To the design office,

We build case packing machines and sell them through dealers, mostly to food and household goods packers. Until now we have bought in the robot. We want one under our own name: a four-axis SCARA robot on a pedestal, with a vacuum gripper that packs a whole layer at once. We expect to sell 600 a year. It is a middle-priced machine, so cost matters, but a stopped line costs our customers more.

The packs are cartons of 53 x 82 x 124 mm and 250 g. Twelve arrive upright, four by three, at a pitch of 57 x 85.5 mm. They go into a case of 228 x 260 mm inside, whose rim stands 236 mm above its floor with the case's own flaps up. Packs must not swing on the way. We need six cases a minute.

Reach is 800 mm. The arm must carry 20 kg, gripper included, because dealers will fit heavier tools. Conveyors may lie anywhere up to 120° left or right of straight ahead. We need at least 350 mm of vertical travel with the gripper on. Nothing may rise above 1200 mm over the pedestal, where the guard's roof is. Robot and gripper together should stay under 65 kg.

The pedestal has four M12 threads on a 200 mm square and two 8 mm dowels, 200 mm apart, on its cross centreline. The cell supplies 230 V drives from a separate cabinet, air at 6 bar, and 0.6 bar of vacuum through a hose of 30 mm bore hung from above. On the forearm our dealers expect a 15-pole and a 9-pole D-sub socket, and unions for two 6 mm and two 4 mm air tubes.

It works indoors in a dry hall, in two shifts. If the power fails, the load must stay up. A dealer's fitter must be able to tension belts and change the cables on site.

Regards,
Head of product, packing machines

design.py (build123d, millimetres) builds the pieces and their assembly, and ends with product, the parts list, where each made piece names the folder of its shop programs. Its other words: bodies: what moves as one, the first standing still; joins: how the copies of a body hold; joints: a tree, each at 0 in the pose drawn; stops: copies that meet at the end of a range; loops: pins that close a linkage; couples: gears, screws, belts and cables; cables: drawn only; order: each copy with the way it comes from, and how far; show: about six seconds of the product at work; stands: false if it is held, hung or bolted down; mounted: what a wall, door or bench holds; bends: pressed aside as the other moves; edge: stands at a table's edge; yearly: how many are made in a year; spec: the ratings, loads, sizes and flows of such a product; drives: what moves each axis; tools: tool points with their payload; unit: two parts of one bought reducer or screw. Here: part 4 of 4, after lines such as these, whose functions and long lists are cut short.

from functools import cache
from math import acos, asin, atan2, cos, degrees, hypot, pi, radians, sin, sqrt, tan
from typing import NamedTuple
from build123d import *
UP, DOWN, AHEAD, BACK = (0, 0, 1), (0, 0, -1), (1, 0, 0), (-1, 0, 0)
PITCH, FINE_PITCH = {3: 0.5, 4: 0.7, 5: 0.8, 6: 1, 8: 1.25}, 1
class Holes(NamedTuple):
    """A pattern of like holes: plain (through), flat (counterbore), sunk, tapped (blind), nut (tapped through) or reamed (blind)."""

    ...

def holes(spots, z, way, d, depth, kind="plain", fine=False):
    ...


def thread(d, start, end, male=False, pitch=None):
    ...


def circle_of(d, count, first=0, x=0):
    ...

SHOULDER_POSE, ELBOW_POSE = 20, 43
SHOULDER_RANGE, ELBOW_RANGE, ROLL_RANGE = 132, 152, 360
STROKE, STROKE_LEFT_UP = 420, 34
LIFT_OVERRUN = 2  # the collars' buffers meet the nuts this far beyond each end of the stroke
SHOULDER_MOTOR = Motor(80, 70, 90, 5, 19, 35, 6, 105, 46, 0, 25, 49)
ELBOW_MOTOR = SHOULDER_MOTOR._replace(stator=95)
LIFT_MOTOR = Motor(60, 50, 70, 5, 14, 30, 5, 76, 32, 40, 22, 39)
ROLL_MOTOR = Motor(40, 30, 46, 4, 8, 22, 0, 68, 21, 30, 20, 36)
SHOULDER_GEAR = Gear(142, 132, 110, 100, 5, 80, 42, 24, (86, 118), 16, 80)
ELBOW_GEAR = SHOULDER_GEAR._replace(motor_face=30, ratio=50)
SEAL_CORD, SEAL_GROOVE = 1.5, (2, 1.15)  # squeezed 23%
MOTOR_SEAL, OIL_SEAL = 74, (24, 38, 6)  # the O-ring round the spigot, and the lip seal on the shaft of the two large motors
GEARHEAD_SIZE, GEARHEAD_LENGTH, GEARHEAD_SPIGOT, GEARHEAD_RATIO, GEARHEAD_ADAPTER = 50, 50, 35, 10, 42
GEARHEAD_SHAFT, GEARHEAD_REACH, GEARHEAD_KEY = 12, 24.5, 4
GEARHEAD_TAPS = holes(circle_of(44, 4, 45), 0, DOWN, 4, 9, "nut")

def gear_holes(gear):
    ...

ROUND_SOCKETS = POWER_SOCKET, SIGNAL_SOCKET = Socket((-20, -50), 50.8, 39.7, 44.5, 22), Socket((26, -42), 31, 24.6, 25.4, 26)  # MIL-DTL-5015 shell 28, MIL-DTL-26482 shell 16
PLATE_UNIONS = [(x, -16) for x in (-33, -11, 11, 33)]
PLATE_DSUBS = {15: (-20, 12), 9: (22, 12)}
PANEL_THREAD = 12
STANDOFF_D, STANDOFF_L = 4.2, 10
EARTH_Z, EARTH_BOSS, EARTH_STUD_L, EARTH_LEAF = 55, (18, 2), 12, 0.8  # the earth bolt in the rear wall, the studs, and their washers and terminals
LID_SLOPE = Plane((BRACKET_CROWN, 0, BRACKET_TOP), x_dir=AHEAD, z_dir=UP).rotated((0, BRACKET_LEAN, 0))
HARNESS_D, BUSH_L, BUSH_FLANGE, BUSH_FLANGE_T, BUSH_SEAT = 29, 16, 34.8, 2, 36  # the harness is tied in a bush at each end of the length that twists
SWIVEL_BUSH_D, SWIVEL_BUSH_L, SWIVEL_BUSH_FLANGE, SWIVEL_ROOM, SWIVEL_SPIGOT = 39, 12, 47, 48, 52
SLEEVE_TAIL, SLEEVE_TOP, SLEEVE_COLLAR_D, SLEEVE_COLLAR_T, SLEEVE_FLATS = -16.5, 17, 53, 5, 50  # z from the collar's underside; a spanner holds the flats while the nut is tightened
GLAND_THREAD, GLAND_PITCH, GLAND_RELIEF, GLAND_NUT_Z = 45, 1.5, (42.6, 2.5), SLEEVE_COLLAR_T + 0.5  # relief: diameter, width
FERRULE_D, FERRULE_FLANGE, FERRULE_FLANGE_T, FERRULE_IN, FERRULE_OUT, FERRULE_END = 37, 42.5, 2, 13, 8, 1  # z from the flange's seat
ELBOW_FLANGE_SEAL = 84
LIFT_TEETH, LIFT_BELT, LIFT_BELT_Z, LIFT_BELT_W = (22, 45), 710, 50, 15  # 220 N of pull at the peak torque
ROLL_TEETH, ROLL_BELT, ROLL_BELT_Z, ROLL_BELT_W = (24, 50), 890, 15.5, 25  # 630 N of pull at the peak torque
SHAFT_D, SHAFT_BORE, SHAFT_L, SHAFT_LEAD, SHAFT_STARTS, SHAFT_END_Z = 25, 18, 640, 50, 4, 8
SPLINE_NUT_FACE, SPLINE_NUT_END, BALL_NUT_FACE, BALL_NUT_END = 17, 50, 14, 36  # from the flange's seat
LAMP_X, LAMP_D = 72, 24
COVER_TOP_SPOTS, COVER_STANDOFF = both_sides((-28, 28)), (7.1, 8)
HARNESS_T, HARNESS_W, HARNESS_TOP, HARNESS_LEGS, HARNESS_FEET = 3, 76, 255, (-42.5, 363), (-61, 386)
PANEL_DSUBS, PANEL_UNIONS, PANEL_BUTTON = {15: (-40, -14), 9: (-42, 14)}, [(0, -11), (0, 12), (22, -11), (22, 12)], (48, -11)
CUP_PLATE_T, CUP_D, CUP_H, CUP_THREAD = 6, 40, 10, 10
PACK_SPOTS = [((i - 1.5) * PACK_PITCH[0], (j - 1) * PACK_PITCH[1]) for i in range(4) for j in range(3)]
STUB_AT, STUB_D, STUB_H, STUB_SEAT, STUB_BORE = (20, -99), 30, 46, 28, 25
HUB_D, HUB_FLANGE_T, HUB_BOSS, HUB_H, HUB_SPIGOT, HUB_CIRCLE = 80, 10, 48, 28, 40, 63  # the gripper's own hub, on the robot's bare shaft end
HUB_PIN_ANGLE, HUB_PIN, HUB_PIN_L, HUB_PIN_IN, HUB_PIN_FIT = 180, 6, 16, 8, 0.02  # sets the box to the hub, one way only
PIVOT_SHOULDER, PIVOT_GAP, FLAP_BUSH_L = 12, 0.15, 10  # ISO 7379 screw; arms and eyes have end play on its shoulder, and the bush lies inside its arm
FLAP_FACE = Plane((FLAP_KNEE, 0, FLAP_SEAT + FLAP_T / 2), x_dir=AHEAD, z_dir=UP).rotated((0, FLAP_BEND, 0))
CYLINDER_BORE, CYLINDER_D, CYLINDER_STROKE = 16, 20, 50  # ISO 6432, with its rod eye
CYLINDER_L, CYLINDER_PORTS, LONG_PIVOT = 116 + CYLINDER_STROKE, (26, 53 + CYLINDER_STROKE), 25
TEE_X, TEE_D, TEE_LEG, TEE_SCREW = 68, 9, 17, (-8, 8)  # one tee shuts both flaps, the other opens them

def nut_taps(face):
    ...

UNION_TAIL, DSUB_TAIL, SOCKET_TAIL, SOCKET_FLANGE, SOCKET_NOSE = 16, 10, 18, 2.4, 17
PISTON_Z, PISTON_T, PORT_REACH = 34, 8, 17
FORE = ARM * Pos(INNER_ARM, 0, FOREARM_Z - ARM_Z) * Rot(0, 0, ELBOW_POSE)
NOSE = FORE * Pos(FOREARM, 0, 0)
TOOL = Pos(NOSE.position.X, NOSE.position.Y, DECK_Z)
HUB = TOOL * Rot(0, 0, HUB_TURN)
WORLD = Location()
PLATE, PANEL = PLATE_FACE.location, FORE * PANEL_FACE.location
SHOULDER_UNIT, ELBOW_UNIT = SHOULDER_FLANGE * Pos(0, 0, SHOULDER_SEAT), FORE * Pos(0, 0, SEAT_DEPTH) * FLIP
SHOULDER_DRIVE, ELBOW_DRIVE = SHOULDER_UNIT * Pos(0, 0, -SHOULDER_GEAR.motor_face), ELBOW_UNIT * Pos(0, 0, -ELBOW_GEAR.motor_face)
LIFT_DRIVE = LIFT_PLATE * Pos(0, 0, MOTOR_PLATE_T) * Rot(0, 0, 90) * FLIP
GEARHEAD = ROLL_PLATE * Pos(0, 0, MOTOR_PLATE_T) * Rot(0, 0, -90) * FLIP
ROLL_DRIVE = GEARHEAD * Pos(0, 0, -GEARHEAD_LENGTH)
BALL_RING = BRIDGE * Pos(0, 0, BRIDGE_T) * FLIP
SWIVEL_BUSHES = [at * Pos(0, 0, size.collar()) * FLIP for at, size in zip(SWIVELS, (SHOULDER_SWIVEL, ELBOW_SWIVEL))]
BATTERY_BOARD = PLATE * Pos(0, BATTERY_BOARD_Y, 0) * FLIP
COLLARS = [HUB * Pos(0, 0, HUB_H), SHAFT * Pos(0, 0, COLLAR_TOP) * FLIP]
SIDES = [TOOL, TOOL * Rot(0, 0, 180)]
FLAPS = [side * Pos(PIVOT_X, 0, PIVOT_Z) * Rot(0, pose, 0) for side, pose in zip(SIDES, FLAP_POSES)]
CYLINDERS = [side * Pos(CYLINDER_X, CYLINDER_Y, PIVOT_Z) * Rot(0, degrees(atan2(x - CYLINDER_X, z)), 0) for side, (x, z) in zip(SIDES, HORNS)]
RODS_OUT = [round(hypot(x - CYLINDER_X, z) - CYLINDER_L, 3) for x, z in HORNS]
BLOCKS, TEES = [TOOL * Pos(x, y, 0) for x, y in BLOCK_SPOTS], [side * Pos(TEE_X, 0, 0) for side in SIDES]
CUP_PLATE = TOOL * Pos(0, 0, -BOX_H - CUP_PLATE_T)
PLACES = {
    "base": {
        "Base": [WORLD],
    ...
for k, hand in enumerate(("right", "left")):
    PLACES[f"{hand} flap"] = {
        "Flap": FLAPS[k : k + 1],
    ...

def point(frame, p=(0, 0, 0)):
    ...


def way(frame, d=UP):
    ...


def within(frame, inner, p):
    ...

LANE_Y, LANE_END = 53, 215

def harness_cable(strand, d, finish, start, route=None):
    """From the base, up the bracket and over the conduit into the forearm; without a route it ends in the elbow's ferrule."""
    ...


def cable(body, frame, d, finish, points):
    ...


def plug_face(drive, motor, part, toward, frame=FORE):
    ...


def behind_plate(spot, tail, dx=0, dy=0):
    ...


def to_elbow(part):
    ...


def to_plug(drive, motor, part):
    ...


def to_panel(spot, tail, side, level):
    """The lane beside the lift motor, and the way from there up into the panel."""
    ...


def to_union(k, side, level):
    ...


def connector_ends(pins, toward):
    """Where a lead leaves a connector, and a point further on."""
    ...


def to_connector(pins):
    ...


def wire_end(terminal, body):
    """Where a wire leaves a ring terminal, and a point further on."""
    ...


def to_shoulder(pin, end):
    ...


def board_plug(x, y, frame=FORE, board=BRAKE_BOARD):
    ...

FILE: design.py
BRAKE_PLUGS = {"supply": (-22, 11), "lift": (-22, -11), "roll": (0, 11), "button": (0, -11), "lamp": (22, 11)}
BATTERY_PLUGS = [(x, -15) for x in (-22.5, -7.5, 7.5, 22.5)]
POWER, SIGNAL, LEAD, EARTH, AIR, TOOL_AIR = "orange rubber", "green rubber", "black rubber", "#b5c928 plastic", "blue plastic", "grey plastic"
supply_end, lift_start, roll_start, button_start, lamp_start = (board_plug(*spot) for spot in BRAKE_PLUGS.values())
lift_brake, roll_brake = plug_face(LIFT_DRIVE, LIFT_MOTOR, "brake", AHEAD), plug_face(ROLL_DRIVE, ROLL_MOTOR, "brake", AHEAD)
shoulder_power, shoulder_encoder = (plug_face(SHOULDER_DRIVE, SHOULDER_MOTOR, part, DOWN, WORLD) for part in ("power", "encoder"))
power_pins, signal_pins = ([behind_plate(s.at, SOCKET_TAIL, *pin) for pin in [*circle_of(s.d / 2, 5, 90), (0, 0)]] for s in ROUND_SOCKETS)
to_conduit, to_socket, to_forearm, to_plate, plate_earth, forearm_earth = (wire_end(at, body) for body in ("base", "forearm") for at in PLACES[body]["Earth terminal"])
TUBE_SPOT, TUBE_Z, TUBE_RISE, TUBE_LEAD, TUBE_HEIGHTS = (-4, 3), 3.5, 31, 15, ((60, 62), (57, 48))

# Rails, all from the controller cabinet; it holds the mains fuses, and its drives guard each motor against overload
# Its stop circuit halts the axes, then cuts the drives, shorts the windings and opens both brake relays; the shorted windings also let the shaft sink slowly while the release button is held:
#   motor phases, 230 V: power socket -> shoulder motor 750 W (5 A, 15 A peak, on the four 23 A contacts), elbow motor 600 W (4 A, 12 A peak), lift motor 400 W, roll motor 150 W, one 4 x 0.75 mm2 lead each
#   protective earth, 1.5 mm2: power socket -> earth bolt in the base -> studs on the connector plate and the harness bracket; each motor's lead has its earth core too
#     and earth bolt -> tail that is crimped in the conduit's elbow ferrule
#   24 V, 1 A, two brake outputs and the lamp output: power socket -> brake board, with the button's fuse -> lift brake, roll brake, release button, status lamp
#     that is 16 + 1 + 5 wires on the power socket's 22 contacts; the screens end on its shell
#   5 V, 0.6 A and serial data: signal socket -> the four encoders, one 3-pair lead each
#   3.6 V, 0.2 mA: battery board, with the cell's fuse and diode -> signal socket -> the encoders' backup pair
#   user lines, 30 V, 0.5 A: connector plate -> connectors under the harness bracket -> user panel; air at 6 bar: connector plate -> user panel
#   air for the flap cylinders: the panel's two 4 mm unions -> two 4 mm tubes -> open bore of the shaft -> tool hub -> a tee each -> both cylinders; the 6 mm lines are spare
#     the two tubes are drawn from the shaft's top on
#   vacuum: the cell's blower -> its 30 mm hose, hung from above -> stub
CABLES = [
    harness_cable(0, 5, LEAD, behind_plate(PLATE_DSUBS[15], DSUB_TAIL), to_connector(15)),
    harness_cable(1, 6, AIR, behind_plate(PLATE_UNIONS[0], UNION_TAIL), to_union(0, -1, 172)),
    harness_cable(2, 4, AIR, behind_plate(PLATE_UNIONS[2], UNION_TAIL), to_union(2, -1, 164)),
    harness_cable(3, 5, SIGNAL, signal_pins[0], to_plug(ROLL_DRIVE, ROLL_MOTOR, "encoder")),
    harness_cable(4, 6, POWER, power_pins[0], to_plug(ROLL_DRIVE, ROLL_MOTOR, "power")),
    harness_cable(5, 6, POWER, power_pins[1], to_elbow("power")),
    harness_cable(6, 5, SIGNAL, signal_pins[1], to_elbow("encoder")),
    harness_cable(7, 3, EARTH, to_forearm, [232, (*forearm_earth[1][:2], 214), forearm_earth[0]]),
    harness_cable(8, 6, POWER, power_pins[4], to_plug(LIFT_DRIVE, LIFT_MOTOR, "power")),
    harness_cable(9, 5, SIGNAL, signal_pins[4], to_plug(LIFT_DRIVE, LIFT_MOTOR, "encoder")),
    harness_cable(10, 5, LEAD, power_pins[2], [200, (58, 53, 170), (110, 53, 125), (230, 53, supply_end.Z), (300, supply_end.Y, supply_end.Z), supply_end]),
    harness_cable(11, 4, AIR, behind_plate(PLATE_UNIONS[3], UNION_TAIL), to_union(3, 1, 174)),
    harness_cable(12, 6, AIR, behind_plate(PLATE_UNIONS[1], UNION_TAIL), to_union(1, 1, 182)),
    harness_cable(13, 5, LEAD, behind_plate(PLATE_DSUBS[9], DSUB_TAIL), to_connector(9)),
    harness_cable(14, 3, EARTH, to_conduit),
    cable("base", WORLD, 6, POWER, to_shoulder(power_pins[3], shoulder_power)),
    cable("base", WORLD, 5, SIGNAL, to_shoulder(signal_pins[2], shoulder_encoder)),
    cable("base", WORLD, 3, EARTH, [*to_socket, (80, *to_socket[1][1:]), (80, *power_pins[5][1:]), power_pins[5]]),
    cable("base", WORLD, 3, EARTH, [*to_plate, (66, *to_plate[1][1:]), (66, *plate_earth[1][1:]), *plate_earth[::-1]]),
    *[cable("forearm", FORE, 5, LEAD, [*connector_ends(pins, 1), (175, LANE_Y * side, 215), *to_panel(PANEL_DSUBS[pins], DSUB_TAIL, side, 190)]) for pins, side in ((15, -1), (9, 1))],
    cable("forearm", FORE, 3, LEAD, [lift_start, lift_start - (40, 0, 0), (215, lift_brake.Y, lift_brake.Z), lift_brake]),
    cable("forearm", FORE, 3, LEAD, [roll_start, roll_start - (40, 0, 0), (215, roll_brake.Y, roll_brake.Z), roll_brake]),
    cable("forearm", FORE, 3, LEAD, [button_start, button_start - (36, 0, 0), *[within(FORE, PANEL, (*PANEL_BUTTON, -UNION_TAIL - more)) for more in (20, 0)]]),
    cable("forearm", FORE, 3, LEAD, [lamp_start, lamp_start - (40, 0, 0), (220, -37, 196), (148, -37, 202), (116, -8, 226), (LAMP_X, 0, 228), (LAMP_X, 0, HARNESS_TOP - 10)])]
for k, spot in enumerate(BATTERY_PLUGS):
    start, end = board_plug(*spot, WORLD, BATTERY_BOARD), Vector(behind_plate(SIGNAL_SOCKET.at, SOCKET_TAIL, 2.2 * k - 3, -3))
    CABLES.append(cable("base", WORLD, 2, LEAD, [start, (101, start.Y, start.Z), (101, 40 + 2.2 * k, 195), (101, 40 + 2.2 * k, 135), (101, end.Y, end.Z), end]))
for side, tee in zip(SIDES, TEES):
    x, y = TUBE_SPOT
    stem_end, before = (within(side, tee, (-TEE_LEG - more, 0, TEE_D / 2)) for more in (0, 4))
    CABLES.append(cable("shaft", side, 4, TOOL_AIR, [(x, y, SHAFT_END_Z + SHAFT_L + BUSH_FLANGE_T), (x, y, TUBE_Z), (HUB_D / 2 - 2, y, TUBE_Z), before, stem_end]))
for tee, port, heights in zip(TEES, CYLINDER_PORTS[::-1], TUBE_HEIGHTS):
    for barrel, side, high in zip(CYLINDERS, (1, -1), heights):
        x, end, above = within(TOOL, tee, (0, 0, 0)).X, *(within(TOOL, barrel, (-PORT_REACH - more, 0, port)) for more in (0, TUBE_LEAD))
        CABLES.append(cable("shaft", TOOL, 4, TOOL_AIR, [(x, side * TEE_LEG, TEE_D / 2), (x, side * TUBE_RISE, TEE_D / 2), (x, side * TUBE_RISE, high), above, end]))


# ================================================================ the product
def made(folder, material, finish):
    return {"folder": folder, "material": material, "finish": finish}


def bought(name, finish="steel", grams=None, material=None, *patterns):
    extra = {"grams": grams, "material": material, "threads": [t for p in patterns for t in (p.threads() if isinstance(p, Holes) else [p])]}
    return {"bought": name, "finish": finish, **{key: value for key, value in extra.items() if value}}


def fastener(name, finish="blackened steel"):
    return {"bought": name, "finish": finish}


def shaft_end(reach):
    return holes([(0, 0)], reach, DOWN, 5, 14, "nut")


def stem(tail):
    return thread(PANEL_THREAD, (0, 0, 0), (0, 0, -tail), True, FINE_PITCH)


CAST, BAR, SHEET, STEEL, TOUGH_STEEL, STAINLESS = "aluminium A356", "aluminium 6061-T6", "aluminium 5052-H32", "steel C45", "alloy steel 42CrMo4", "stainless steel 304"
WHITE, SHELL, BRIGHT, DARK = "#eef0ef paint", "#f1f3f2 plastic", "aluminium", "#2b2c2e paint"
SHOULDER_SERVO = "AC servo motor 750 W 230 V, 2.39 N m, 80 mm flange, with oil seal and absolute encoder"
ELBOW_SERVO = "AC servo motor 600 W 230 V, 1.91 N m, 80 mm flange, with oil seal and absolute encoder"
# The lift brake holds 640 N, three times the 20 kg and the shaft, and stops them from full speed downward in 190 mm
LIFT_SERVO = "AC servo motor 400 W 230 V, 1.27 N m, 60 mm flange, with absolute encoder and 24 V brake 2.5 N m"
# The gearbox is of the 50 mm class (spigot 35, four M4 on 44): 14 N m at its output, and 800 N across its shaft
ROLL_SERVO = "AC servo motor 150 W 230 V, 0.48 N m, with 10:1 planetary gearbox size 50, absolute encoder and 24 V brake 0.5 N m"
# Both are the units made for SCARA arms, whose bearing has a tapped outer ring and allows a tilting moment of 580 N m in motion
# The controller limits the lift's acceleration by the payload, to keep the shoulder's bearing within that
SHOULDER_REDUCER = "strain wave reducer, SCARA unit, size 32, ratio 80, high torque, with Oldham coupling and crossed roller bearing with tapped outer ring"
ELBOW_REDUCER = "strain wave reducer, SCARA unit, size 32, ratio 50, high torque, with Oldham coupling and crossed roller bearing with tapped outer ring"
# At full speed the ball nut makes 2444 rpm on a ball circle of 26.8: DN 65,500, of 70,000 allowed
BALL_SCREW = "ball screw spline, hollow shaft 25 x 640, lead 50, four starts, with rotary ball nut and rotary spline nut"
CAP_NUT_THREAD = thread(GLAND_THREAD, (0, 0, GLAND_NUT_Z), (0, 0, SLEEVE_TOP + FERRULE_FLANGE_T), pitch=GLAND_PITCH)
# The cylinders' ends are the flaps' stops, and their air cushions brake them
AIR_CYLINDER = "pneumatic cylinder ISO 6432, bore 16, stroke 50, 6 bar, with adjustable air cushions at both ends and rod eye"
# Cap screws are 12.9; those of reducers, motors, pulleys, stops and clamps are set with thread lock, which also seals those in the grease
CAP_SCREWS = {
    "Shoulder flange screw": "M6x20", "Shoulder spline screw": "M5x20", "Motor screw": "M5x16", "Stop screw": "M8x35", "Bracket screw": "M5x20", "Shoulder swivel screw": "M3x10",
    "Socket screw": "M3x6", "Board screw": "M3x6", "Shaft end screw, thread lock": "M5x14", "Shoulder ring screw": "M5x25", "Elbow ring screw": "M5x25",
    "Elbow spline screw": "M5x20", "Elbow flange screw": "M5x20", "Lift motor screw": "M5x14", "Tension screw": "M4x16", "Nut ring screw": "M4x16", "Bridge screw": "M4x20",
    "Harness screw, thread lock": "M4x10", "Elbow swivel screw, thread lock": "M4x10", "Ball nut pulley screw": "M4x25", "Spline nut pulley screw": "M4x20", "Collar screw": "M4x12",
    "Hub clamp screw": "M6x20", "Hub screw": "M6x18", "Block screw": "M4x12", "Earth bolt": "M4x25", "Stop pin screw": "M8x55", "Connector screw": "M3x6", "Tee screw": "M3x14"}
O_RINGS = {
    "Shoulder spline": SHOULDER_GEAR.seals[0], "Shoulder ring": SHOULDER_GEAR.seals[1], "Elbow spline": ELBOW_GEAR.seals[0], "Elbow ring": ELBOW_GEAR.seals[1],
    "Motor": MOTOR_SEAL, "Elbow flange": ELBOW_FLANGE_SEAL}
BRIGHT_SCREWS = ("Shoulder flange screw", "Stop screw", "Shoulder swivel screw", "Socket screw", "Earth bolt")
BUTTON_SCREWS = {"Floor screw": "M4x10", "Lid screw": "M3x8", "Plate screw": "M4x10", "Cap screw": "M4x10", "Blanking screw": "M4x6", "Panel screw": "M3x8", "Cover screw": "M4x10", "Cup plate screw": "M4x12", "Flap screw, thread lock": "M4x8"}

PIECES = {
    "Base": made("base", CAST, WHITE),
    "Floor plate": made("floor_plate", "steel DC01", "zinc steel"),
    "Connector plate": made("connector_plate", "steel DC01", DARK),
    "Battery board": made("battery_board", "FR4", "green plastic"),
    "Shoulder flange": made("shoulder_flange", BAR, BRIGHT),
    "Shaft washer": made("shaft_washer", STEEL, "blackened steel"),
    "Stop block": made("stop_block", STEEL, WHITE),
    "Stop pin": made("stop_pin", TOUGH_STEEL, "blackened steel"),
    "Cable bracket": made("cable_bracket", CAST, WHITE),
    "Bracket lid": made("bracket_lid", SHEET, WHITE),
    "Shoulder swivel": made("shoulder_swivel", BAR, WHITE),
    "Elbow swivel": made("elbow_swivel", BAR, "#48484b paint"),
    "Shoulder sleeve": made("conduit_sleeve", BAR, WHITE),
    "Elbow sleeve": made("conduit_sleeve", BAR, "#48484b paint"),
    "Inner arm": made("inner_arm", CAST, WHITE),
    "Shoulder cap": made("shoulder_cap", "ABS", SHELL),
    "Elbow cap": made("elbow_cap", SHEET, WHITE),
    "Forearm frame": made("forearm_frame", CAST, WHITE),
    "Elbow flange": made("elbow_flange", BAR, BRIGHT),
    "Lift motor plate": made("lift_motor_plate", "mild steel S235", "zinc steel"),
    "Roll motor plate": made("roll_motor_plate", "mild steel S235", "zinc steel"),
    "Ball nut pulley": made("ball_nut_pulley", BAR, BRIGHT),
    "Spline nut pulley": made("spline_nut_pulley", BAR, BRIGHT),
    "Nut bridge": made("nut_bridge", BAR, BRIGHT),
    "Harness bracket": made("harness_bracket", "steel DC01", "zinc steel"),
    "User panel": made("user_panel", STAINLESS, "stainless steel"),
    "Brake board": made("brake_board", "FR4", "green plastic"),
    "Forearm cover": made("forearm_cover", "ABS", SHELL),
    "Stop collar": made("stop_collar", STEEL, "nickel"),
    "Tool hub": made("tool_hub", BAR, "#3a3b3d paint"),
    "Vacuum box": made("vacuum_box", BAR, BRIGHT),
    "Cup plate": made("cup_plate", SHEET, BRIGHT),
    "Hose stub": made("hose_stub", BAR, BRIGHT),
    "Pivot block": made("pivot_block", STEEL, "#3a3b3d paint"),  # steel bears the narrow shoulders of the pivot screws
    "Flap arm": made("flap_arm", BAR, BRIGHT),
    "Idle arm": made("idle_arm", BAR, BRIGHT),
    "Flap": made("flap", STAINLESS, "stainless steel"),
    "Shoulder motor": bought(SHOULDER_SERVO, DARK, 1750),
    "Shoulder rotor": bought(SHOULDER_SERVO, "steel", 750, None, shaft_end(SHOULDER_MOTOR.reach)),
    "Shoulder encoder": bought(SHOULDER_SERVO, "red plastic", 120),
    "Shoulder motor oil seal": bought(SHOULDER_SERVO, "black rubber", 6, "rubber NBR"),
    "Elbow motor": bought(ELBOW_SERVO, DARK, 1500),
    "Elbow rotor": bought(ELBOW_SERVO, "steel", 650, None, shaft_end(ELBOW_MOTOR.reach)),
    "Elbow encoder": bought(ELBOW_SERVO, "red plastic", 120),
    "Elbow motor oil seal": bought(ELBOW_SERVO, "black rubber", 6, "rubber NBR"),
    "Lift motor": bought(LIFT_SERVO, DARK, 850),
    "Lift rotor": bought(LIFT_SERVO, "steel", 350, None, shaft_end(LIFT_MOTOR.reach)),
    "Lift brake": bought(LIFT_SERVO, "grey paint", 600),
    "Lift encoder": bought(LIFT_SERVO, "red plastic", 80),
    "Roll motor": bought(ROLL_SERVO, DARK, 400),
    "Roll rotor": bought(ROLL_SERVO, "steel", 150),
    "Roll brake": bought(ROLL_SERVO, "grey paint", 200),
    "Roll encoder": bought(ROLL_SERVO, "red plastic", 50),
    "Roll gearhead": bought(ROLL_SERVO, "steel", 450, None, GEARHEAD_TAPS),
    "Roll gearhead output": bought(ROLL_SERVO, "steel", 150, None, shaft_end(GEARHEAD_REACH)),
    "Shoulder circular spline": bought(SHOULDER_REDUCER, "steel", 1050, None, gear_holes(SHOULDER_GEAR)[0]),
    "Shoulder flexspline": bought(SHOULDER_REDUCER, "blackened steel", 1350, None, gear_holes(SHOULDER_GEAR)[1]),
    "Shoulder wave generator": bought(SHOULDER_REDUCER, "steel", 500),
    "Elbow circular spline": bought(ELBOW_REDUCER, "steel", 1050, None, gear_holes(ELBOW_GEAR)[0]),
    "Elbow flexspline": bought(ELBOW_REDUCER, "blackened steel", 1350, None, gear_holes(ELBOW_GEAR)[1]),
    "Elbow wave generator": bought(ELBOW_REDUCER, "steel", 540),
    "Shaft": bought(BALL_SCREW, "#d9dcde paint", 1100, "bearing steel 100Cr6"),
    "Ball nut": bought(BALL_SCREW, "steel", 450, None, nut_taps(BALL_NUT_FACE)),
    "Nut bearing row": bought(BALL_SCREW, "chrome", 10),
    "Ball nut ring": bought(BALL_SCREW, "steel", 270),
    "Spline nut": bought(BALL_SCREW, "#d9dcde paint", 520, None, nut_taps(SPLINE_NUT_FACE)),
    "Spline nut ring": bought(BALL_SCREW, "#d9dcde paint", 270),
    "Lift motor pulley": bought("timing pulley 5M, 22 teeth, 15 wide, flanged, bore 14 with keyway", BRIGHT, 45, BAR),
    "Roll motor pulley": bought("timing pulley 5M, 24 teeth, 25 wide, flanged, bore 12 with keyway", BRIGHT, 65, BAR),
    "Lift belt": bought("toothed belt HTD 5M, 710 long, 15 wide", "black rubber", 40, "rubber CR"),
    "Roll belt": bought("toothed belt HTD 5M, high-power grade, 890 long, 25 wide", "black rubber", 85, "rubber CR"),
    "Conduit": bought("flexible stainless steel conduit 35 x 32, interlocked, least bend radius 90, 670 long", "stainless steel", 420, STAINLESS),
    "Swivel bush": bought("flanged plain bush 35 x 39 x 12, self-lubricating polymer", "grey plastic", 6, "acetal (POM)"),

    "Swivel circlip": {**bought("circlip DIN 471 35 x 1.5", "blackened steel", 4, "spring steel"), "flexible": True},
    "Shaft circlip": {**bought("circlip DIN 471 25 x 1.2", "stainless steel", 2, "stainless spring steel 301"), "flexible": True},
    "Conduit ferrule": bought("flanged crimp ferrule for 35 mm metal conduit, toothed seat; one with a 1.5 mm2 earth tail", "nickel", 35, "brass C260"),
    "Shoulder cap nut": bought("conduit cap nut M45 x 1.5, plain, white", WHITE, 50, BAR, CAP_NUT_THREAD),
    "Elbow cap nut": bought("conduit cap nut M45 x 1.5, fluted, dark grey", "#48484b paint", 55, BAR, CAP_NUT_THREAD),
    "Shoulder buffer": bought("urethane ring 24 x 32 x 12, 95 Shore A", "#d89a2b plastic", 5, "TPU"),
    "Elbow buffer": bought("urethane ring 24 x 56 x 22, 95 Shore A", "#d89a2b plastic", 52, "TPU"),
    "Collar buffer": bought("urethane washer 26 x 40 x 4, self-adhesive", "white rubber", 4, "TPU"),
    "Power socket": bought("flange socket MIL-DTL-5015 28-11, 22-pole, keyed, 500 V, 4 contacts of 23 A and 18 of 13 A", "black plastic", 110),
    "Signal socket": bought("flange socket MIL-DTL-26482 16-26, 26-pole, keyed, 600 V 7.5 A", "black plastic", 35),
    "User socket 15": bought("D-sub socket, 15-pole", "brass", 9),
    "User socket 9": bought("D-sub socket, 9-pole", "brass", 7),
    "User connector 15": bought("in-line connector pair, 16-pole, 2 mm pitch, keyed and latching, 125 V 2 A, with screw hole", "white plastic", 4, "PA6"),
    "User connector 9": bought("in-line connector pair, 10-pole, 2 mm pitch, keyed and latching, 125 V 2 A, with screw hole", "white plastic", 3, "PA6"),
    "Jack screw": bought("D-sub jack screw M3 x 6, 5 across flats", "nickel", 1, None, thread(3, (0, 0, 0), (0, 0, -6), True)),
    "Air union 6": bought("push-in bulkhead union for 6 mm tube, M12 x 1", "black plastic", 14, None, stem(UNION_TAIL)),
    "Air union 4": bought("push-in bulkhead union for 4 mm tube, M12 x 1", "black plastic", 12, None, stem(UNION_TAIL)),
    "Air tee": bought("push-in tee for 4 mm tube, with mounting hole", "black plastic", 5),
    "Brake release button": bought("push button 12 mm, momentary, 24 V 2 A", "red plastic", 8, None, stem(UNION_TAIL)),
    "Status lamp": bought("LED dome lamp 24 V 0.5 W, M12 x 1", "white plastic", 12, None, stem(10)),
    "Panel nut": bought("panel nut M12 x 1, 14 across flats", "nickel", 1.4, None, thread(PANEL_THREAD, (0, 0, 0), (0, 0, 3), pitch=FINE_PITCH)),
    "Earth washer": bought("toothed lock washer DIN 6798 A, M4", "zinc steel", 0.2),
    "Earth terminal": bought("crimp ring terminal M4, 1.5 mm2", "brass", 1),
    "Cable bush": bought("slit rubber cable bush 29 x 32 x 16, flanged", "black rubber", 3, "rubber CR"),
    "Cable tie": bought("cable tie 4.8 x 200", "white plastic", 1, "PA6"),
    "Shaft top bush": bought("nylon cable bush for an 18 mm hole, bore 15", "white plastic", 1, "PA6"),
    "Flap cylinder": bought(AIR_CYLINDER, "#55575a paint", 80),
    "Flap cylinder rod": bought(AIR_CYLINDER, "chrome", 43),
    "Flap pad": bought("self-adhesive EPDM foam strip 20 x 8, 170 long", "#d9dcde plastic", 4, "foam"),
    "Flap bush": bought(f"plain bush 6 x 8 x {FLAP_BUSH_L}", "bronze", 2, "phosphor bronze"),
    "Pivot screw, thread lock": bought(f"shoulder screw 6 x {PIVOT_SHOULDER}, M5", "blackened steel", 7, None, thread(5, (0, 0, 0), (0, 0, -9.5), True)),
    "Long pivot screw, thread lock": bought(f"shoulder screw 6 x {LONG_PIVOT}, M5", "blackened steel", 10, None, thread(5, (0, 0, 0), (0, 0, -9.5), True)),
    "Chamber O-ring": bought("O-ring 265 x 2", "black rubber", 3, "rubber NBR"),
    "Suction cup": bought("flat suction cup 40 mm, M10 x 1 stem with sealing ring, 0.6 bar of vacuum", "black rubber", 14, None, thread(CUP_THREAD, (0, 0, 0), (0, 0, 7), True, FINE_PITCH)),
    "Pack layer": {**bought("layer of twelve filled packs, 224 x 252 x 124", "#e9e9e7 paint", 3000, "card"), "prop": True},
    "Standoff": fastener(f"STANDOFF M3x{STANDOFF_L}", "zinc steel"),
    "Cover standoff": fastener(f"STANDOFF M4x{COVER_STANDOFF[1]}", "zinc steel"),
    "Earth stud": fastener(f"STUD M4x{EARTH_STUD_L}", "zinc steel"),
    "Earth nut": fastener("ISO10511 M4", "zinc steel"),
    "Tension washer": fastener("ISO7089 M4", "zinc steel"),
    "Bridge dowel": fastener("ISO2338 4x16", "steel"),
    "Hub pin": fastener(f"ISO2338 {HUB_PIN}x{HUB_PIN_L}", "steel"),
    "Gearhead screw": fastener("ISO10642 M4x12"),
    "Hub set screw": fastener("ISO4026 M5x12"),
    **{f"{place} O-ring": {"bought": f"ORING {bore}x{SEAL_CORD}", "material": "rubber NBR"} for place, bore in O_RINGS.items()},
    **{name: fastener("ISO4762 " + size, "zinc steel" if name in BRIGHT_SCREWS else "blackened steel") for name, size in CAP_SCREWS.items()},
    **{name: fastener("ISO7380 " + size, "stainless steel") for name, size in BUTTON_SCREWS.items()}}

BODIES, COUNTS = {body: [] for body in PLACES}, {}
for body, pieces in PLACES.items():
    for name, places in pieces.items():
        BODIES[body] += [f"{name}-{COUNTS.get(name, 0) + k + 1}" for k in range(len(places))]
        COUNTS[name] = COUNTS.get(name, 0) + len(places)


def copies(name, first=1, last=None):
    return [f"{name}-{k}" for k in range(first, (last or COUNTS[name]) + 1)]


def one(*names):
    return [f"{name}-1" for name in names]


def put(names, side=UP, travel=60):
    return {"put": names, "from": list(side), "travel": travel}


def group(name, side, travel, *steps):
    return [{"group": name, "steps": list(steps)}, put(["@" + name], side, travel)]


def shaft_fastening(k, side):
    return put([f"Shaft washer-{k}"], side), put([f"Shaft end screw, thread lock-{k}"], side)


def earth_steps(k, terminals, side, *further):
    return [{"put": [name], "path": [[20 * v for v in side], *further]} for name in (f"Earth washer-{k}", *[f"Earth terminal-{n}" for n in terminals], f"Earth nut-{k}")]


def stop_steps(k, end):
    return [*group(f"{end.lower()} stop", DOWN, 60, {"put": [f"Stop pin-{k}"]}, put(one(f"{end} buffer"))), put([f"Stop pin screw-{k}"], DOWN)]


def swivel_steps(k, end):
    return {"put": one(f"{end} swivel")}, put([f"Swivel bush-{k}"]), put(one(f"{end} sleeve")), put([f"Swivel circlip-{k}"], DOWN, 20)


def flap_steps(k):
    up, across_flap = way(FLAPS[k]), way(SIDES[k], (0, 1, 0))
    arms, bushes = [f"Flap arm-{k + 1}", f"Idle arm-{k + 1}"], copies("Flap bush", 2 * k + 1, 2 * k + 2)
    return group(f"flap {k + 1}", up, 80, {"put": [f"Flap-{k + 1}"]}, put(arms, [-v for v in up]), put(copies("Flap screw, thread lock", 4 * k + 1, 4 * k + 4), up, 20),
                 put(bushes[:1], across_flap, 20), put(bushes[1:], [-v for v in across_flap], 20), put([f"Flap pad-{k + 1}"], way(FLAPS[k] * FLAP_FACE.location, DOWN), 20))


PANEL_UP, PANEL_DOWN, FORE_AHEAD, FORE_BACK = way(PANEL), way(PANEL, DOWN), way(FORE, AHEAD), way(FORE, BACK)
FAR, NEAR = (0, 1, 0), (0, -1, 0)
ORDER = [
    # The foot is closed while the base is still light
    {"put": one("Base")}, put(one("Earth bolt"), AHEAD, 30), put(one("Floor plate"), DOWN), put(copies("Floor screw"), DOWN),
    # Each O-ring is greased into its groove before the faces meet
    *group("shoulder drive", UP, 220,
           {"put": one("Shoulder circular spline", "Shoulder flexspline")}, put(one("Shoulder spline O-ring"), DOWN), put(one("Shoulder flange"), DOWN), put(copies("Shoulder spline screw"), DOWN),
           put(one("Motor O-ring"), DOWN), put(one("Shoulder motor", "Shoulder rotor", "Shoulder encoder", "Shoulder motor oil seal"), DOWN), put(copies("Motor screw", 1, 4), DOWN, 160), put(one("Shoulder wave generator"), UP, 80), *shaft_fastening(1, UP)),
    put(copies("Shoulder flange screw")), put(copies("Stop block")), put(copies("Stop screw")), put(one("Shoulder ring O-ring")),
    *group("arm", UP, 80, {"put": one("Inner arm")}, *stop_steps(1, "Shoulder"), put(copies("Blanking screw"))),
    put(copies("Shoulder ring screw"), UP, 90), put(one("Shoulder cap")), put(copies("Cap screw", 1, 4)),
    *group("elbow gear", UP, 60, {"put": one("Elbow circular spline", "Elbow flexspline")}, put(one("Elbow ring O-ring"), DOWN)),
    put(copies("Elbow ring screw"), DOWN, 90), put(one("Elbow cap"), DOWN), put(copies("Cap screw", 5), DOWN),
    put(one("Elbow spline O-ring")),
    *group("frame", UP, 60, {"put": one("Forearm frame")}, *stop_steps(2, "Elbow"), put(copies("Bridge dowel"))),
    put(copies("Elbow spline screw"), UP, 110),
    *group("elbow drive", UP, 130,
           {"put": one("Elbow flange")}, put(one("Elbow flange O-ring"), DOWN), put(["Motor O-ring-2"]),
           put(one("Elbow motor", "Elbow rotor", "Elbow encoder", "Elbow motor oil seal")), put(copies("Motor screw", 5), UP, 150), put(one("Elbow wave generator"), DOWN), *shaft_fastening(2, DOWN)),
    put(copies("Elbow flange screw"), UP, 170),
    put(one("Spline nut", "Spline nut ring") + copies("Nut bearing row", 3), DOWN), put(copies("Nut ring screw", 1, 6), DOWN, 80), put(one("Spline nut pulley"), UP, 90), put(copies("Spline nut pulley screw"), UP, 90),
    *group("roll drive", UP, 90,
           {"put": one("Roll motor plate")}, put(one("Roll gearhead", "Roll gearhead output", "Roll motor", "Roll rotor", "Roll brake", "Roll encoder")), put(copies("Gearhead screw"), DOWN),
           put(one("Roll motor pulley"), DOWN), *shaft_fastening(4, DOWN)),
    {"put": one("Roll belt"), "in_place": "wound"},
    *group("lift drive", UP, 80,
           {"put": one("Lift motor plate")}, put(one("Lift motor", "Lift rotor", "Lift brake", "Lift encoder")), put(copies("Lift motor screw"), UP, 150), put(one("Lift motor pulley"), DOWN), *shaft_fastening(3, DOWN)),
    {"put": one("Lift belt"), "in_place": "wound"},
    *group("bridge", UP, 60,
           {"put": one("Nut bridge")}, put(one("Ball nut", "Ball nut ring") + copies("Nut bearing row", 1, 2)), put(copies("Nut ring screw", 7)), put(one("Ball nut pulley"), DOWN), put(copies("Ball nut pulley screw"), DOWN)),
    put(copies("Bridge screw")),
    # With both belts slack the nuts turn freely: the shaft goes in from below, threaded end first, and pushes out their transport sleeves; the sleeves are not drawn
    put(one("Shaft"), DOWN, 580), put(one("Shaft top bush")),
    put(["Collar buffer-2"], UP, 30), put(["Stop collar-2"]), put(one("Shaft circlip"), UP, 20), put(["Collar screw-2"], way(COLLARS[1], FAR), 30),
    put(one("Collar buffer"), DOWN), put(one("Stop collar"), DOWN), put(one("Collar screw"), way(COLLARS[0], FAR), 30),
    # A screw puller with a force gauge draws each motor back by its foot, the lift with 240 N and the roll with 700 N, while its screws are tightened; no span goes slack at the peak torque
    put(copies("Tension washer")), put(copies("Tension screw")),
    *group("harness", UP, 240,
           {"put": one("Harness bracket")}, put(copies("Standoff", 5), FORE_AHEAD, 20), put(copies("Cover standoff")), put(["Earth stud-2"], FORE_BACK, 20), *earth_steps(3, [6], FORE_AHEAD),
           put(one("Brake board"), FORE_BACK, 30), put(copies("Board screw", 5), FORE_BACK, 20),
           *group("panel", PANEL_UP, 40,
                  {"put": one("User panel")}, put(["User socket 15-2", "User socket 9-2", *copies("Air union 6", 3), *copies("Air union 4", 3), "Brake release button-1"], PANEL_UP, 30),
                  put(copies("Jack screw", 5), PANEL_UP, 20), put(copies("Panel nut", 5, 9), PANEL_DOWN, 30)),
           put(copies("Panel screw"), PANEL_UP, 20), put(one("User connector 15", "User connector 9"), PANEL_DOWN, 20), put(copies("Connector screw"), PANEL_DOWN, 20),
           put(one("Status lamp")), put(["Panel nut-10"], DOWN, 20), put(["Cable bush-2"]),
           *group("elbow swivel", UP, 30, *swivel_steps(2, "Elbow")), put(copies("Elbow swivel screw, thread lock"), DOWN, 20)),
    put(copies("Harness screw, thread lock"), UP, 30), put(one("Forearm cover"), UP, 450),
    *group("bracket", AHEAD, 260, {"put": one("Cable bracket")}, put(one("Cable bush"), DOWN, 30)), put(copies("Bracket screw"), UP, 260),
    *group("shoulder swivel", UP, 40, *swivel_steps(1, "Shoulder")), put(copies("Shoulder swivel screw")),
    # The nuts are slid on the conduit before its ferrules are crimped, and are set with thread lock
    *group("conduit", UP, 40, {"put": one("Conduit")}, put(one("Shoulder cap nut", "Elbow cap nut"), DOWN, 40), put(copies("Conduit ferrule"), DOWN, 40)),
    # The harness is made up on the connector plate and tested on the bench. It is drawn in now from the base's window, with its small plugs one behind the other, and plugged in under the cover; it comes out the same way
    # For this, and for all later work on belts, motors and board, the shaft is run down and the cover is slid 190 up the conduit, which bends to a radius of 90 and lets the rim rise over the harness bracket
    *earth_steps(1, [1, 2, 3, 4], BACK, [0, 0, 100], [80, 0, 0]),
    {"put": copies("Cable tie"), "in_place": "tied"}, put(copies("Cover screw", 1, 4), UP, 190), put(copies("Cover screw", 5), UP, 20),
    put(one("Bracket lid"), AHEAD, 150), put(copies("Lid screw", 1, 2), tuple(LID_SLOPE.z_dir), 20), put(copies("Lid screw", 3), AHEAD, 20),
    *group("connectors", AHEAD, 60,
           {"put": one("Connector plate")}, put([*copies("Standoff", 1, 4), "Earth stud-1"], AHEAD, 20), *earth_steps(2, [5], BACK),
           put([*one("Power socket", "Signal socket", "User socket 15", "User socket 9"), *copies("Air union 6", 1, 2), *copies("Air union 4", 1, 2)], AHEAD, 30),
           put(copies("Socket screw") + copies("Jack screw", 1, 4), AHEAD, 40), put(copies("Panel nut", 1, 4), BACK, 30), put(one("Battery board"), BACK, 30), put(copies("Board screw", 1, 4), BACK, 20)),
    put(copies("Plate screw"), AHEAD, 30),
    put(one("Tool hub"), DOWN), put(one("Hub set screw"), way(HUB, BACK)), put(one("Hub clamp screw"), way(HUB, FAR)),
    *group("gripper", DOWN, 80,
           {"put": one("Vacuum box")}, put(one("Hub pin")), put(copies("Pivot block")), put(copies("Block screw")), put(copies("Air tee")), put(copies("Tee screw")),
           put(one("Chamber O-ring"), DOWN), put(one("Cup plate"), DOWN), put(copies("Cup plate screw"), DOWN), put(copies("Suction cup"), DOWN), *flap_steps(0), *flap_steps(1),
           put(one("Flap cylinder", "Flap cylinder rod"), FAR), put(["Flap cylinder-2", "Flap cylinder rod-2"], NEAR),
           *[put([f"Long pivot screw, thread lock-{k}", *[f"Pivot screw, thread lock-{n}" for n in (k, k + 2)]], side, 40) for k, side in ((1, FAR), (2, NEAR))], put(one("Hose stub"))),
    put(copies("Hub screw"), UP, 50), put(one("Pack layer"), DOWN)]


def joint(name, kind, on_body, moves, frame, travel=None, axis=UP, at=(0, 0, 0)):
    return {"name": name, "type": kind, "on": on_body, "moves": moves, "at": point(frame, at), "axis": list(axis), **({"range": travel} if travel else {})}


TOP_RPM = 5000
LIFT_RATIO, ROLL_RATIO = SHAFT_LEAD * LIFT_TEETH[0] / LIFT_TEETH[1], GEARHEAD_RATIO * ROLL_TEETH[1] / ROLL_TEETH[0]  # mm a motor turn; motor turns a turn
HANDS = list(enumerate(("right", "left")))


def flap_rods(out):
    return {f"{hand} rod": out - RODS_OUT[k] for k, hand in HANDS}


product = {
    "name": "SCARA robot arm, 800 mm, 20 kg, with case-packing gripper",
    "yearly": 600,
    "pieces": PIECES,
    "bodies": BODIES,
    "joins": [
        *[[bush, housing, "press"] for bush, housing in zip(copies("Swivel bush"), one("Shoulder swivel", "Elbow swivel"))],
        *[[ring, holder, "snap"] for ring, holder in zip(copies("Swivel circlip") + one("Shaft circlip"), one("Shoulder sleeve", "Elbow sleeve", "Shaft"))],
        *[[ring, pin, "press"] for ring, pin in zip(one("Shoulder buffer", "Elbow buffer"), copies("Stop pin"))],
        *[[end, "Conduit-1", "crimp"] for end in copies("Conduit ferrule")],
        *[[standoff, "Connector plate-1", "press"] for standoff in copies("Standoff", 1, 4)],
        *[[standoff, "Harness bracket-1", "press"] for standoff in copies("Standoff", 5)],
        *[[standoff, "Harness bracket-1", "press"] for standoff in copies("Cover standoff")],
        *[[stud, sheet, "press"] for stud, sheet in zip(copies("Earth stud"), one("Connector plate", "Harness bracket"))],
        *[[bush, seat, "press"] for bush, seat in zip(copies("Cable bush"), one("Cable bracket", "Harness bracket"))],
        *[[tie, bush, "tie"] for tie, bush in zip(copies("Cable tie"), copies("Cable bush"))],
        *[[dowel, "Forearm frame-1", "press"] for dowel in copies("Bridge dowel")],
        *[[collar, "Shaft-1", "clamp"] for collar in copies("Stop collar")],
        *[[ring, collar, "glue"] for ring, collar in zip(copies("Collar buffer"), copies("Stop collar"))],
        *[[bush, arm, "press"] for bush, arm in zip(copies("Flap bush"), [f"{kind} arm-{k}" for k in (1, 2) for kind in ("Flap", "Idle")])],
        *[[pad, flap, "glue"] for pad, flap in zip(copies("Flap pad"), copies("Flap"))],
        ["Tool hub-1", "Shaft-1", "clamp"], ["Shaft top bush-1", "Shaft-1", "press"], ["Hub pin-1", "Vacuum box-1", "press"], ["Hose stub-1", "Vacuum box-1", "glue"]],
    # The ranges are the bare robot's; with this gripper on, the controller's work zone must keep the folded arm off the base,
    # and the shaft 30 under the top of its stroke wherever the vacuum hose passes under the forearm, and 45 while the flaps are up
    "joints": [
        joint("shoulder", "hinge", "base", "inner arm", SHOULDER_UNIT, [-SHOULDER_RANGE - SHOULDER_POSE, SHOULDER_RANGE - SHOULDER_POSE], at=(0, 0, 28)),
        joint("elbow", "hinge", "inner arm", "forearm", ELBOW_UNIT, [-ELBOW_RANGE - ELBOW_POSE, ELBOW_RANGE - ELBOW_POSE], at=(0, 0, 24)),
        joint("roll", "hinge", "forearm", "spline nut", NOSE, [-ROLL_RANGE, ROLL_RANGE]),
        joint("lift", "slide", "spline nut", "shaft", NOSE, [STROKE_LEFT_UP - STROKE, STROKE_LEFT_UP]),
        joint("shoulder rotor", "hinge", "base", "shoulder rotor", SHOULDER_DRIVE),
        joint("elbow rotor", "hinge", "forearm", "elbow rotor", ELBOW_DRIVE),
        joint("ball nut", "hinge", "forearm", "ball nut", BALL_RING),
        joint("lift rotor", "hinge", "forearm", "lift rotor", LIFT_DRIVE),
        joint("gearhead output", "hinge", "forearm", "gearhead output", GEARHEAD),
        joint("roll rotor", "hinge", "forearm", "roll rotor", ROLL_DRIVE),
        joint("conduit", "hinge", "base", "conduit", SWIVEL_BUSHES[0], at=(0, 0, SWIVEL_BUSH_L / 2)),
        *[joint(f"{hand} flap", "hinge", "shaft", f"{hand} flap", FLAPS[k], axis=way(SIDES[k], FAR)) for k, hand in HANDS],
        *[joint(f"{hand} cylinder", "hinge", "shaft", f"{hand} cylinder", CYLINDERS[k], axis=way(SIDES[k], FAR)) for k, hand in HANDS],
        *[joint(f"{hand} rod", "slide", f"{hand} cylinder", f"{hand} rod", CYLINDERS[k], [0 - RODS_OUT[k], CYLINDER_STROKE - RODS_OUT[k]], way(CYLINDERS[k]), (0, 0, 80)) for k, hand in HANDS]],
    # Shoulder and elbow end at the controller's limits; their buffers meet the stop blocks and the inner arm just beyond
    "stops": [
        {"joint": "lift", "at": STROKE_LEFT_UP + LIFT_OVERRUN, "between": ["Collar buffer-1", "Spline nut-1"]},
        {"joint": "lift", "at": STROKE_LEFT_UP - STROKE - LIFT_OVERRUN, "between": ["Collar buffer-2", "Ball nut-1"]}],
    "bends": [[pad, "Pack layer-1"] for pad in copies("Flap pad")],
    "loops": [
        {"between": ["conduit", "forearm"], "at": point(SWIVEL_BUSHES[1], (0, 0, SWIVEL_BUSH_L / 2)), "axis": list(UP)},
        *[{"between": [f"{hand} rod", f"{hand} flap"], "at": point(CYLINDERS[k], (0, 0, CYLINDER_L + RODS_OUT[k])), "axis": list(FAR)} for k, hand in HANDS]],
    "couples": [
        {"follows": "shoulder rotor", "drive": "shoulder", "ratio": -SHOULDER_GEAR.ratio, "between": one("Shoulder wave generator", "Shoulder flexspline"), "unit": True},
        {"follows": "elbow rotor", "drive": "elbow", "ratio": ELBOW_GEAR.ratio, "between": one("Elbow wave generator", "Elbow flexspline"), "unit": True},
        {"follows": "ball nut", "drive": "lift", "ratio": -360 / SHAFT_LEAD, "between": one("Ball nut", "Shaft"), "unit": True},
        {"follows": "lift rotor", "drive": "ball nut", "between": one("Lift motor pulley", "Ball nut pulley"), "belt": "Lift belt-1"},
        {"follows": "gearhead output", "drive": "roll", "between": one("Roll motor pulley", "Spline nut pulley"), "belt": "Roll belt-1"},
        {"follows": "roll rotor", "drive": "gearhead output", "ratio": GEARHEAD_RATIO, "between": one("Roll rotor", "Roll gearhead output"), "unit": True}],
    # Rated: motor torque x ratio x 0.75 for a reducer, x 0.85 for the belt drives; peak: the reducer's limit, or near three times rated
    "drives": [
        {"joint": "shoulder", "by": one("Shoulder motor", "Shoulder rotor"), "rated": 143, "peak": 395, "speed": 6 * TOP_RPM / SHOULDER_GEAR.ratio},
        {"joint": "elbow", "by": one("Elbow motor", "Elbow rotor"), "rated": 72, "peak": 215, "speed": 6 * TOP_RPM / ELBOW_GEAR.ratio},
        {"joint": "lift", "by": one("Lift motor", "Lift rotor"), "rated": 278, "peak": 790, "speed": round(LIFT_RATIO * TOP_RPM / 60), "brake": True, "with": "roll"},
        {"joint": "roll", "by": one("Roll motor", "Roll rotor"), "rated": 8.5, "peak": 25, "speed": round(6 * TOP_RPM / ROLL_RATIO), "brake": True},
        *[{"joint": f"{hand} rod", "by": [f"Flap cylinder-{k + 1}", f"Flap cylinder rod-{k + 1}"], "rated": 100, "peak": 120, "speed": 200} for k, hand in HANDS]],
    "tools": [{"on": "Tool hub-1", "at": point(TOOL), "payload_kg": 20}],
    "cables": CABLES,
    "order": ORDER,
    # The flaps swing up before a layer goes into its case, and stay above the case's rim
    "show": [
        {"move": {"lift": 30, **flap_rods(CYLINDER_STROKE)}, "seconds": 0.5},
        {"move": {"shoulder": -75, "elbow": 20, "roll": -125}, "seconds": 1.5},
        {"move": {"lift": -140}, "seconds": 0.6},
        {"move": {"lift": 30}, "seconds": 0.6},
        {"move": {"shoulder": 0, "elbow": 0, "roll": 0, "lift": -15}, "seconds": 1.5},
        {"move": flap_rods(0), "seconds": 0.5},
        {"move": {"lift": -260}, "seconds": 0.8},
        {"move": {"lift": -15}, "seconds": 0.8},
        {"move": {"lift": 0, "right rod": 0, "left rod": 0}, "seconds": 0.5}],
    # The robot weighs about 50 kg; the gripper's 5 kg are an estimate
    "spec": {
        "grams": 55000, "volts": 230, "watts": 1900, "ip": 20,
        # The 0.6 bar are below the air outside
        "flows": [{"of": "air", "bar": 0.6, "in": point(CUP_PLATE, (*PACK_SPOTS[0], -3)), "out": point(TOOL, (*STUB_AT, STUB_H - 3)), "bore": 3.5}]},
    "stands": False,
    "mounted": ["Base-1"],
    "edge": [-1, 0, 130]}
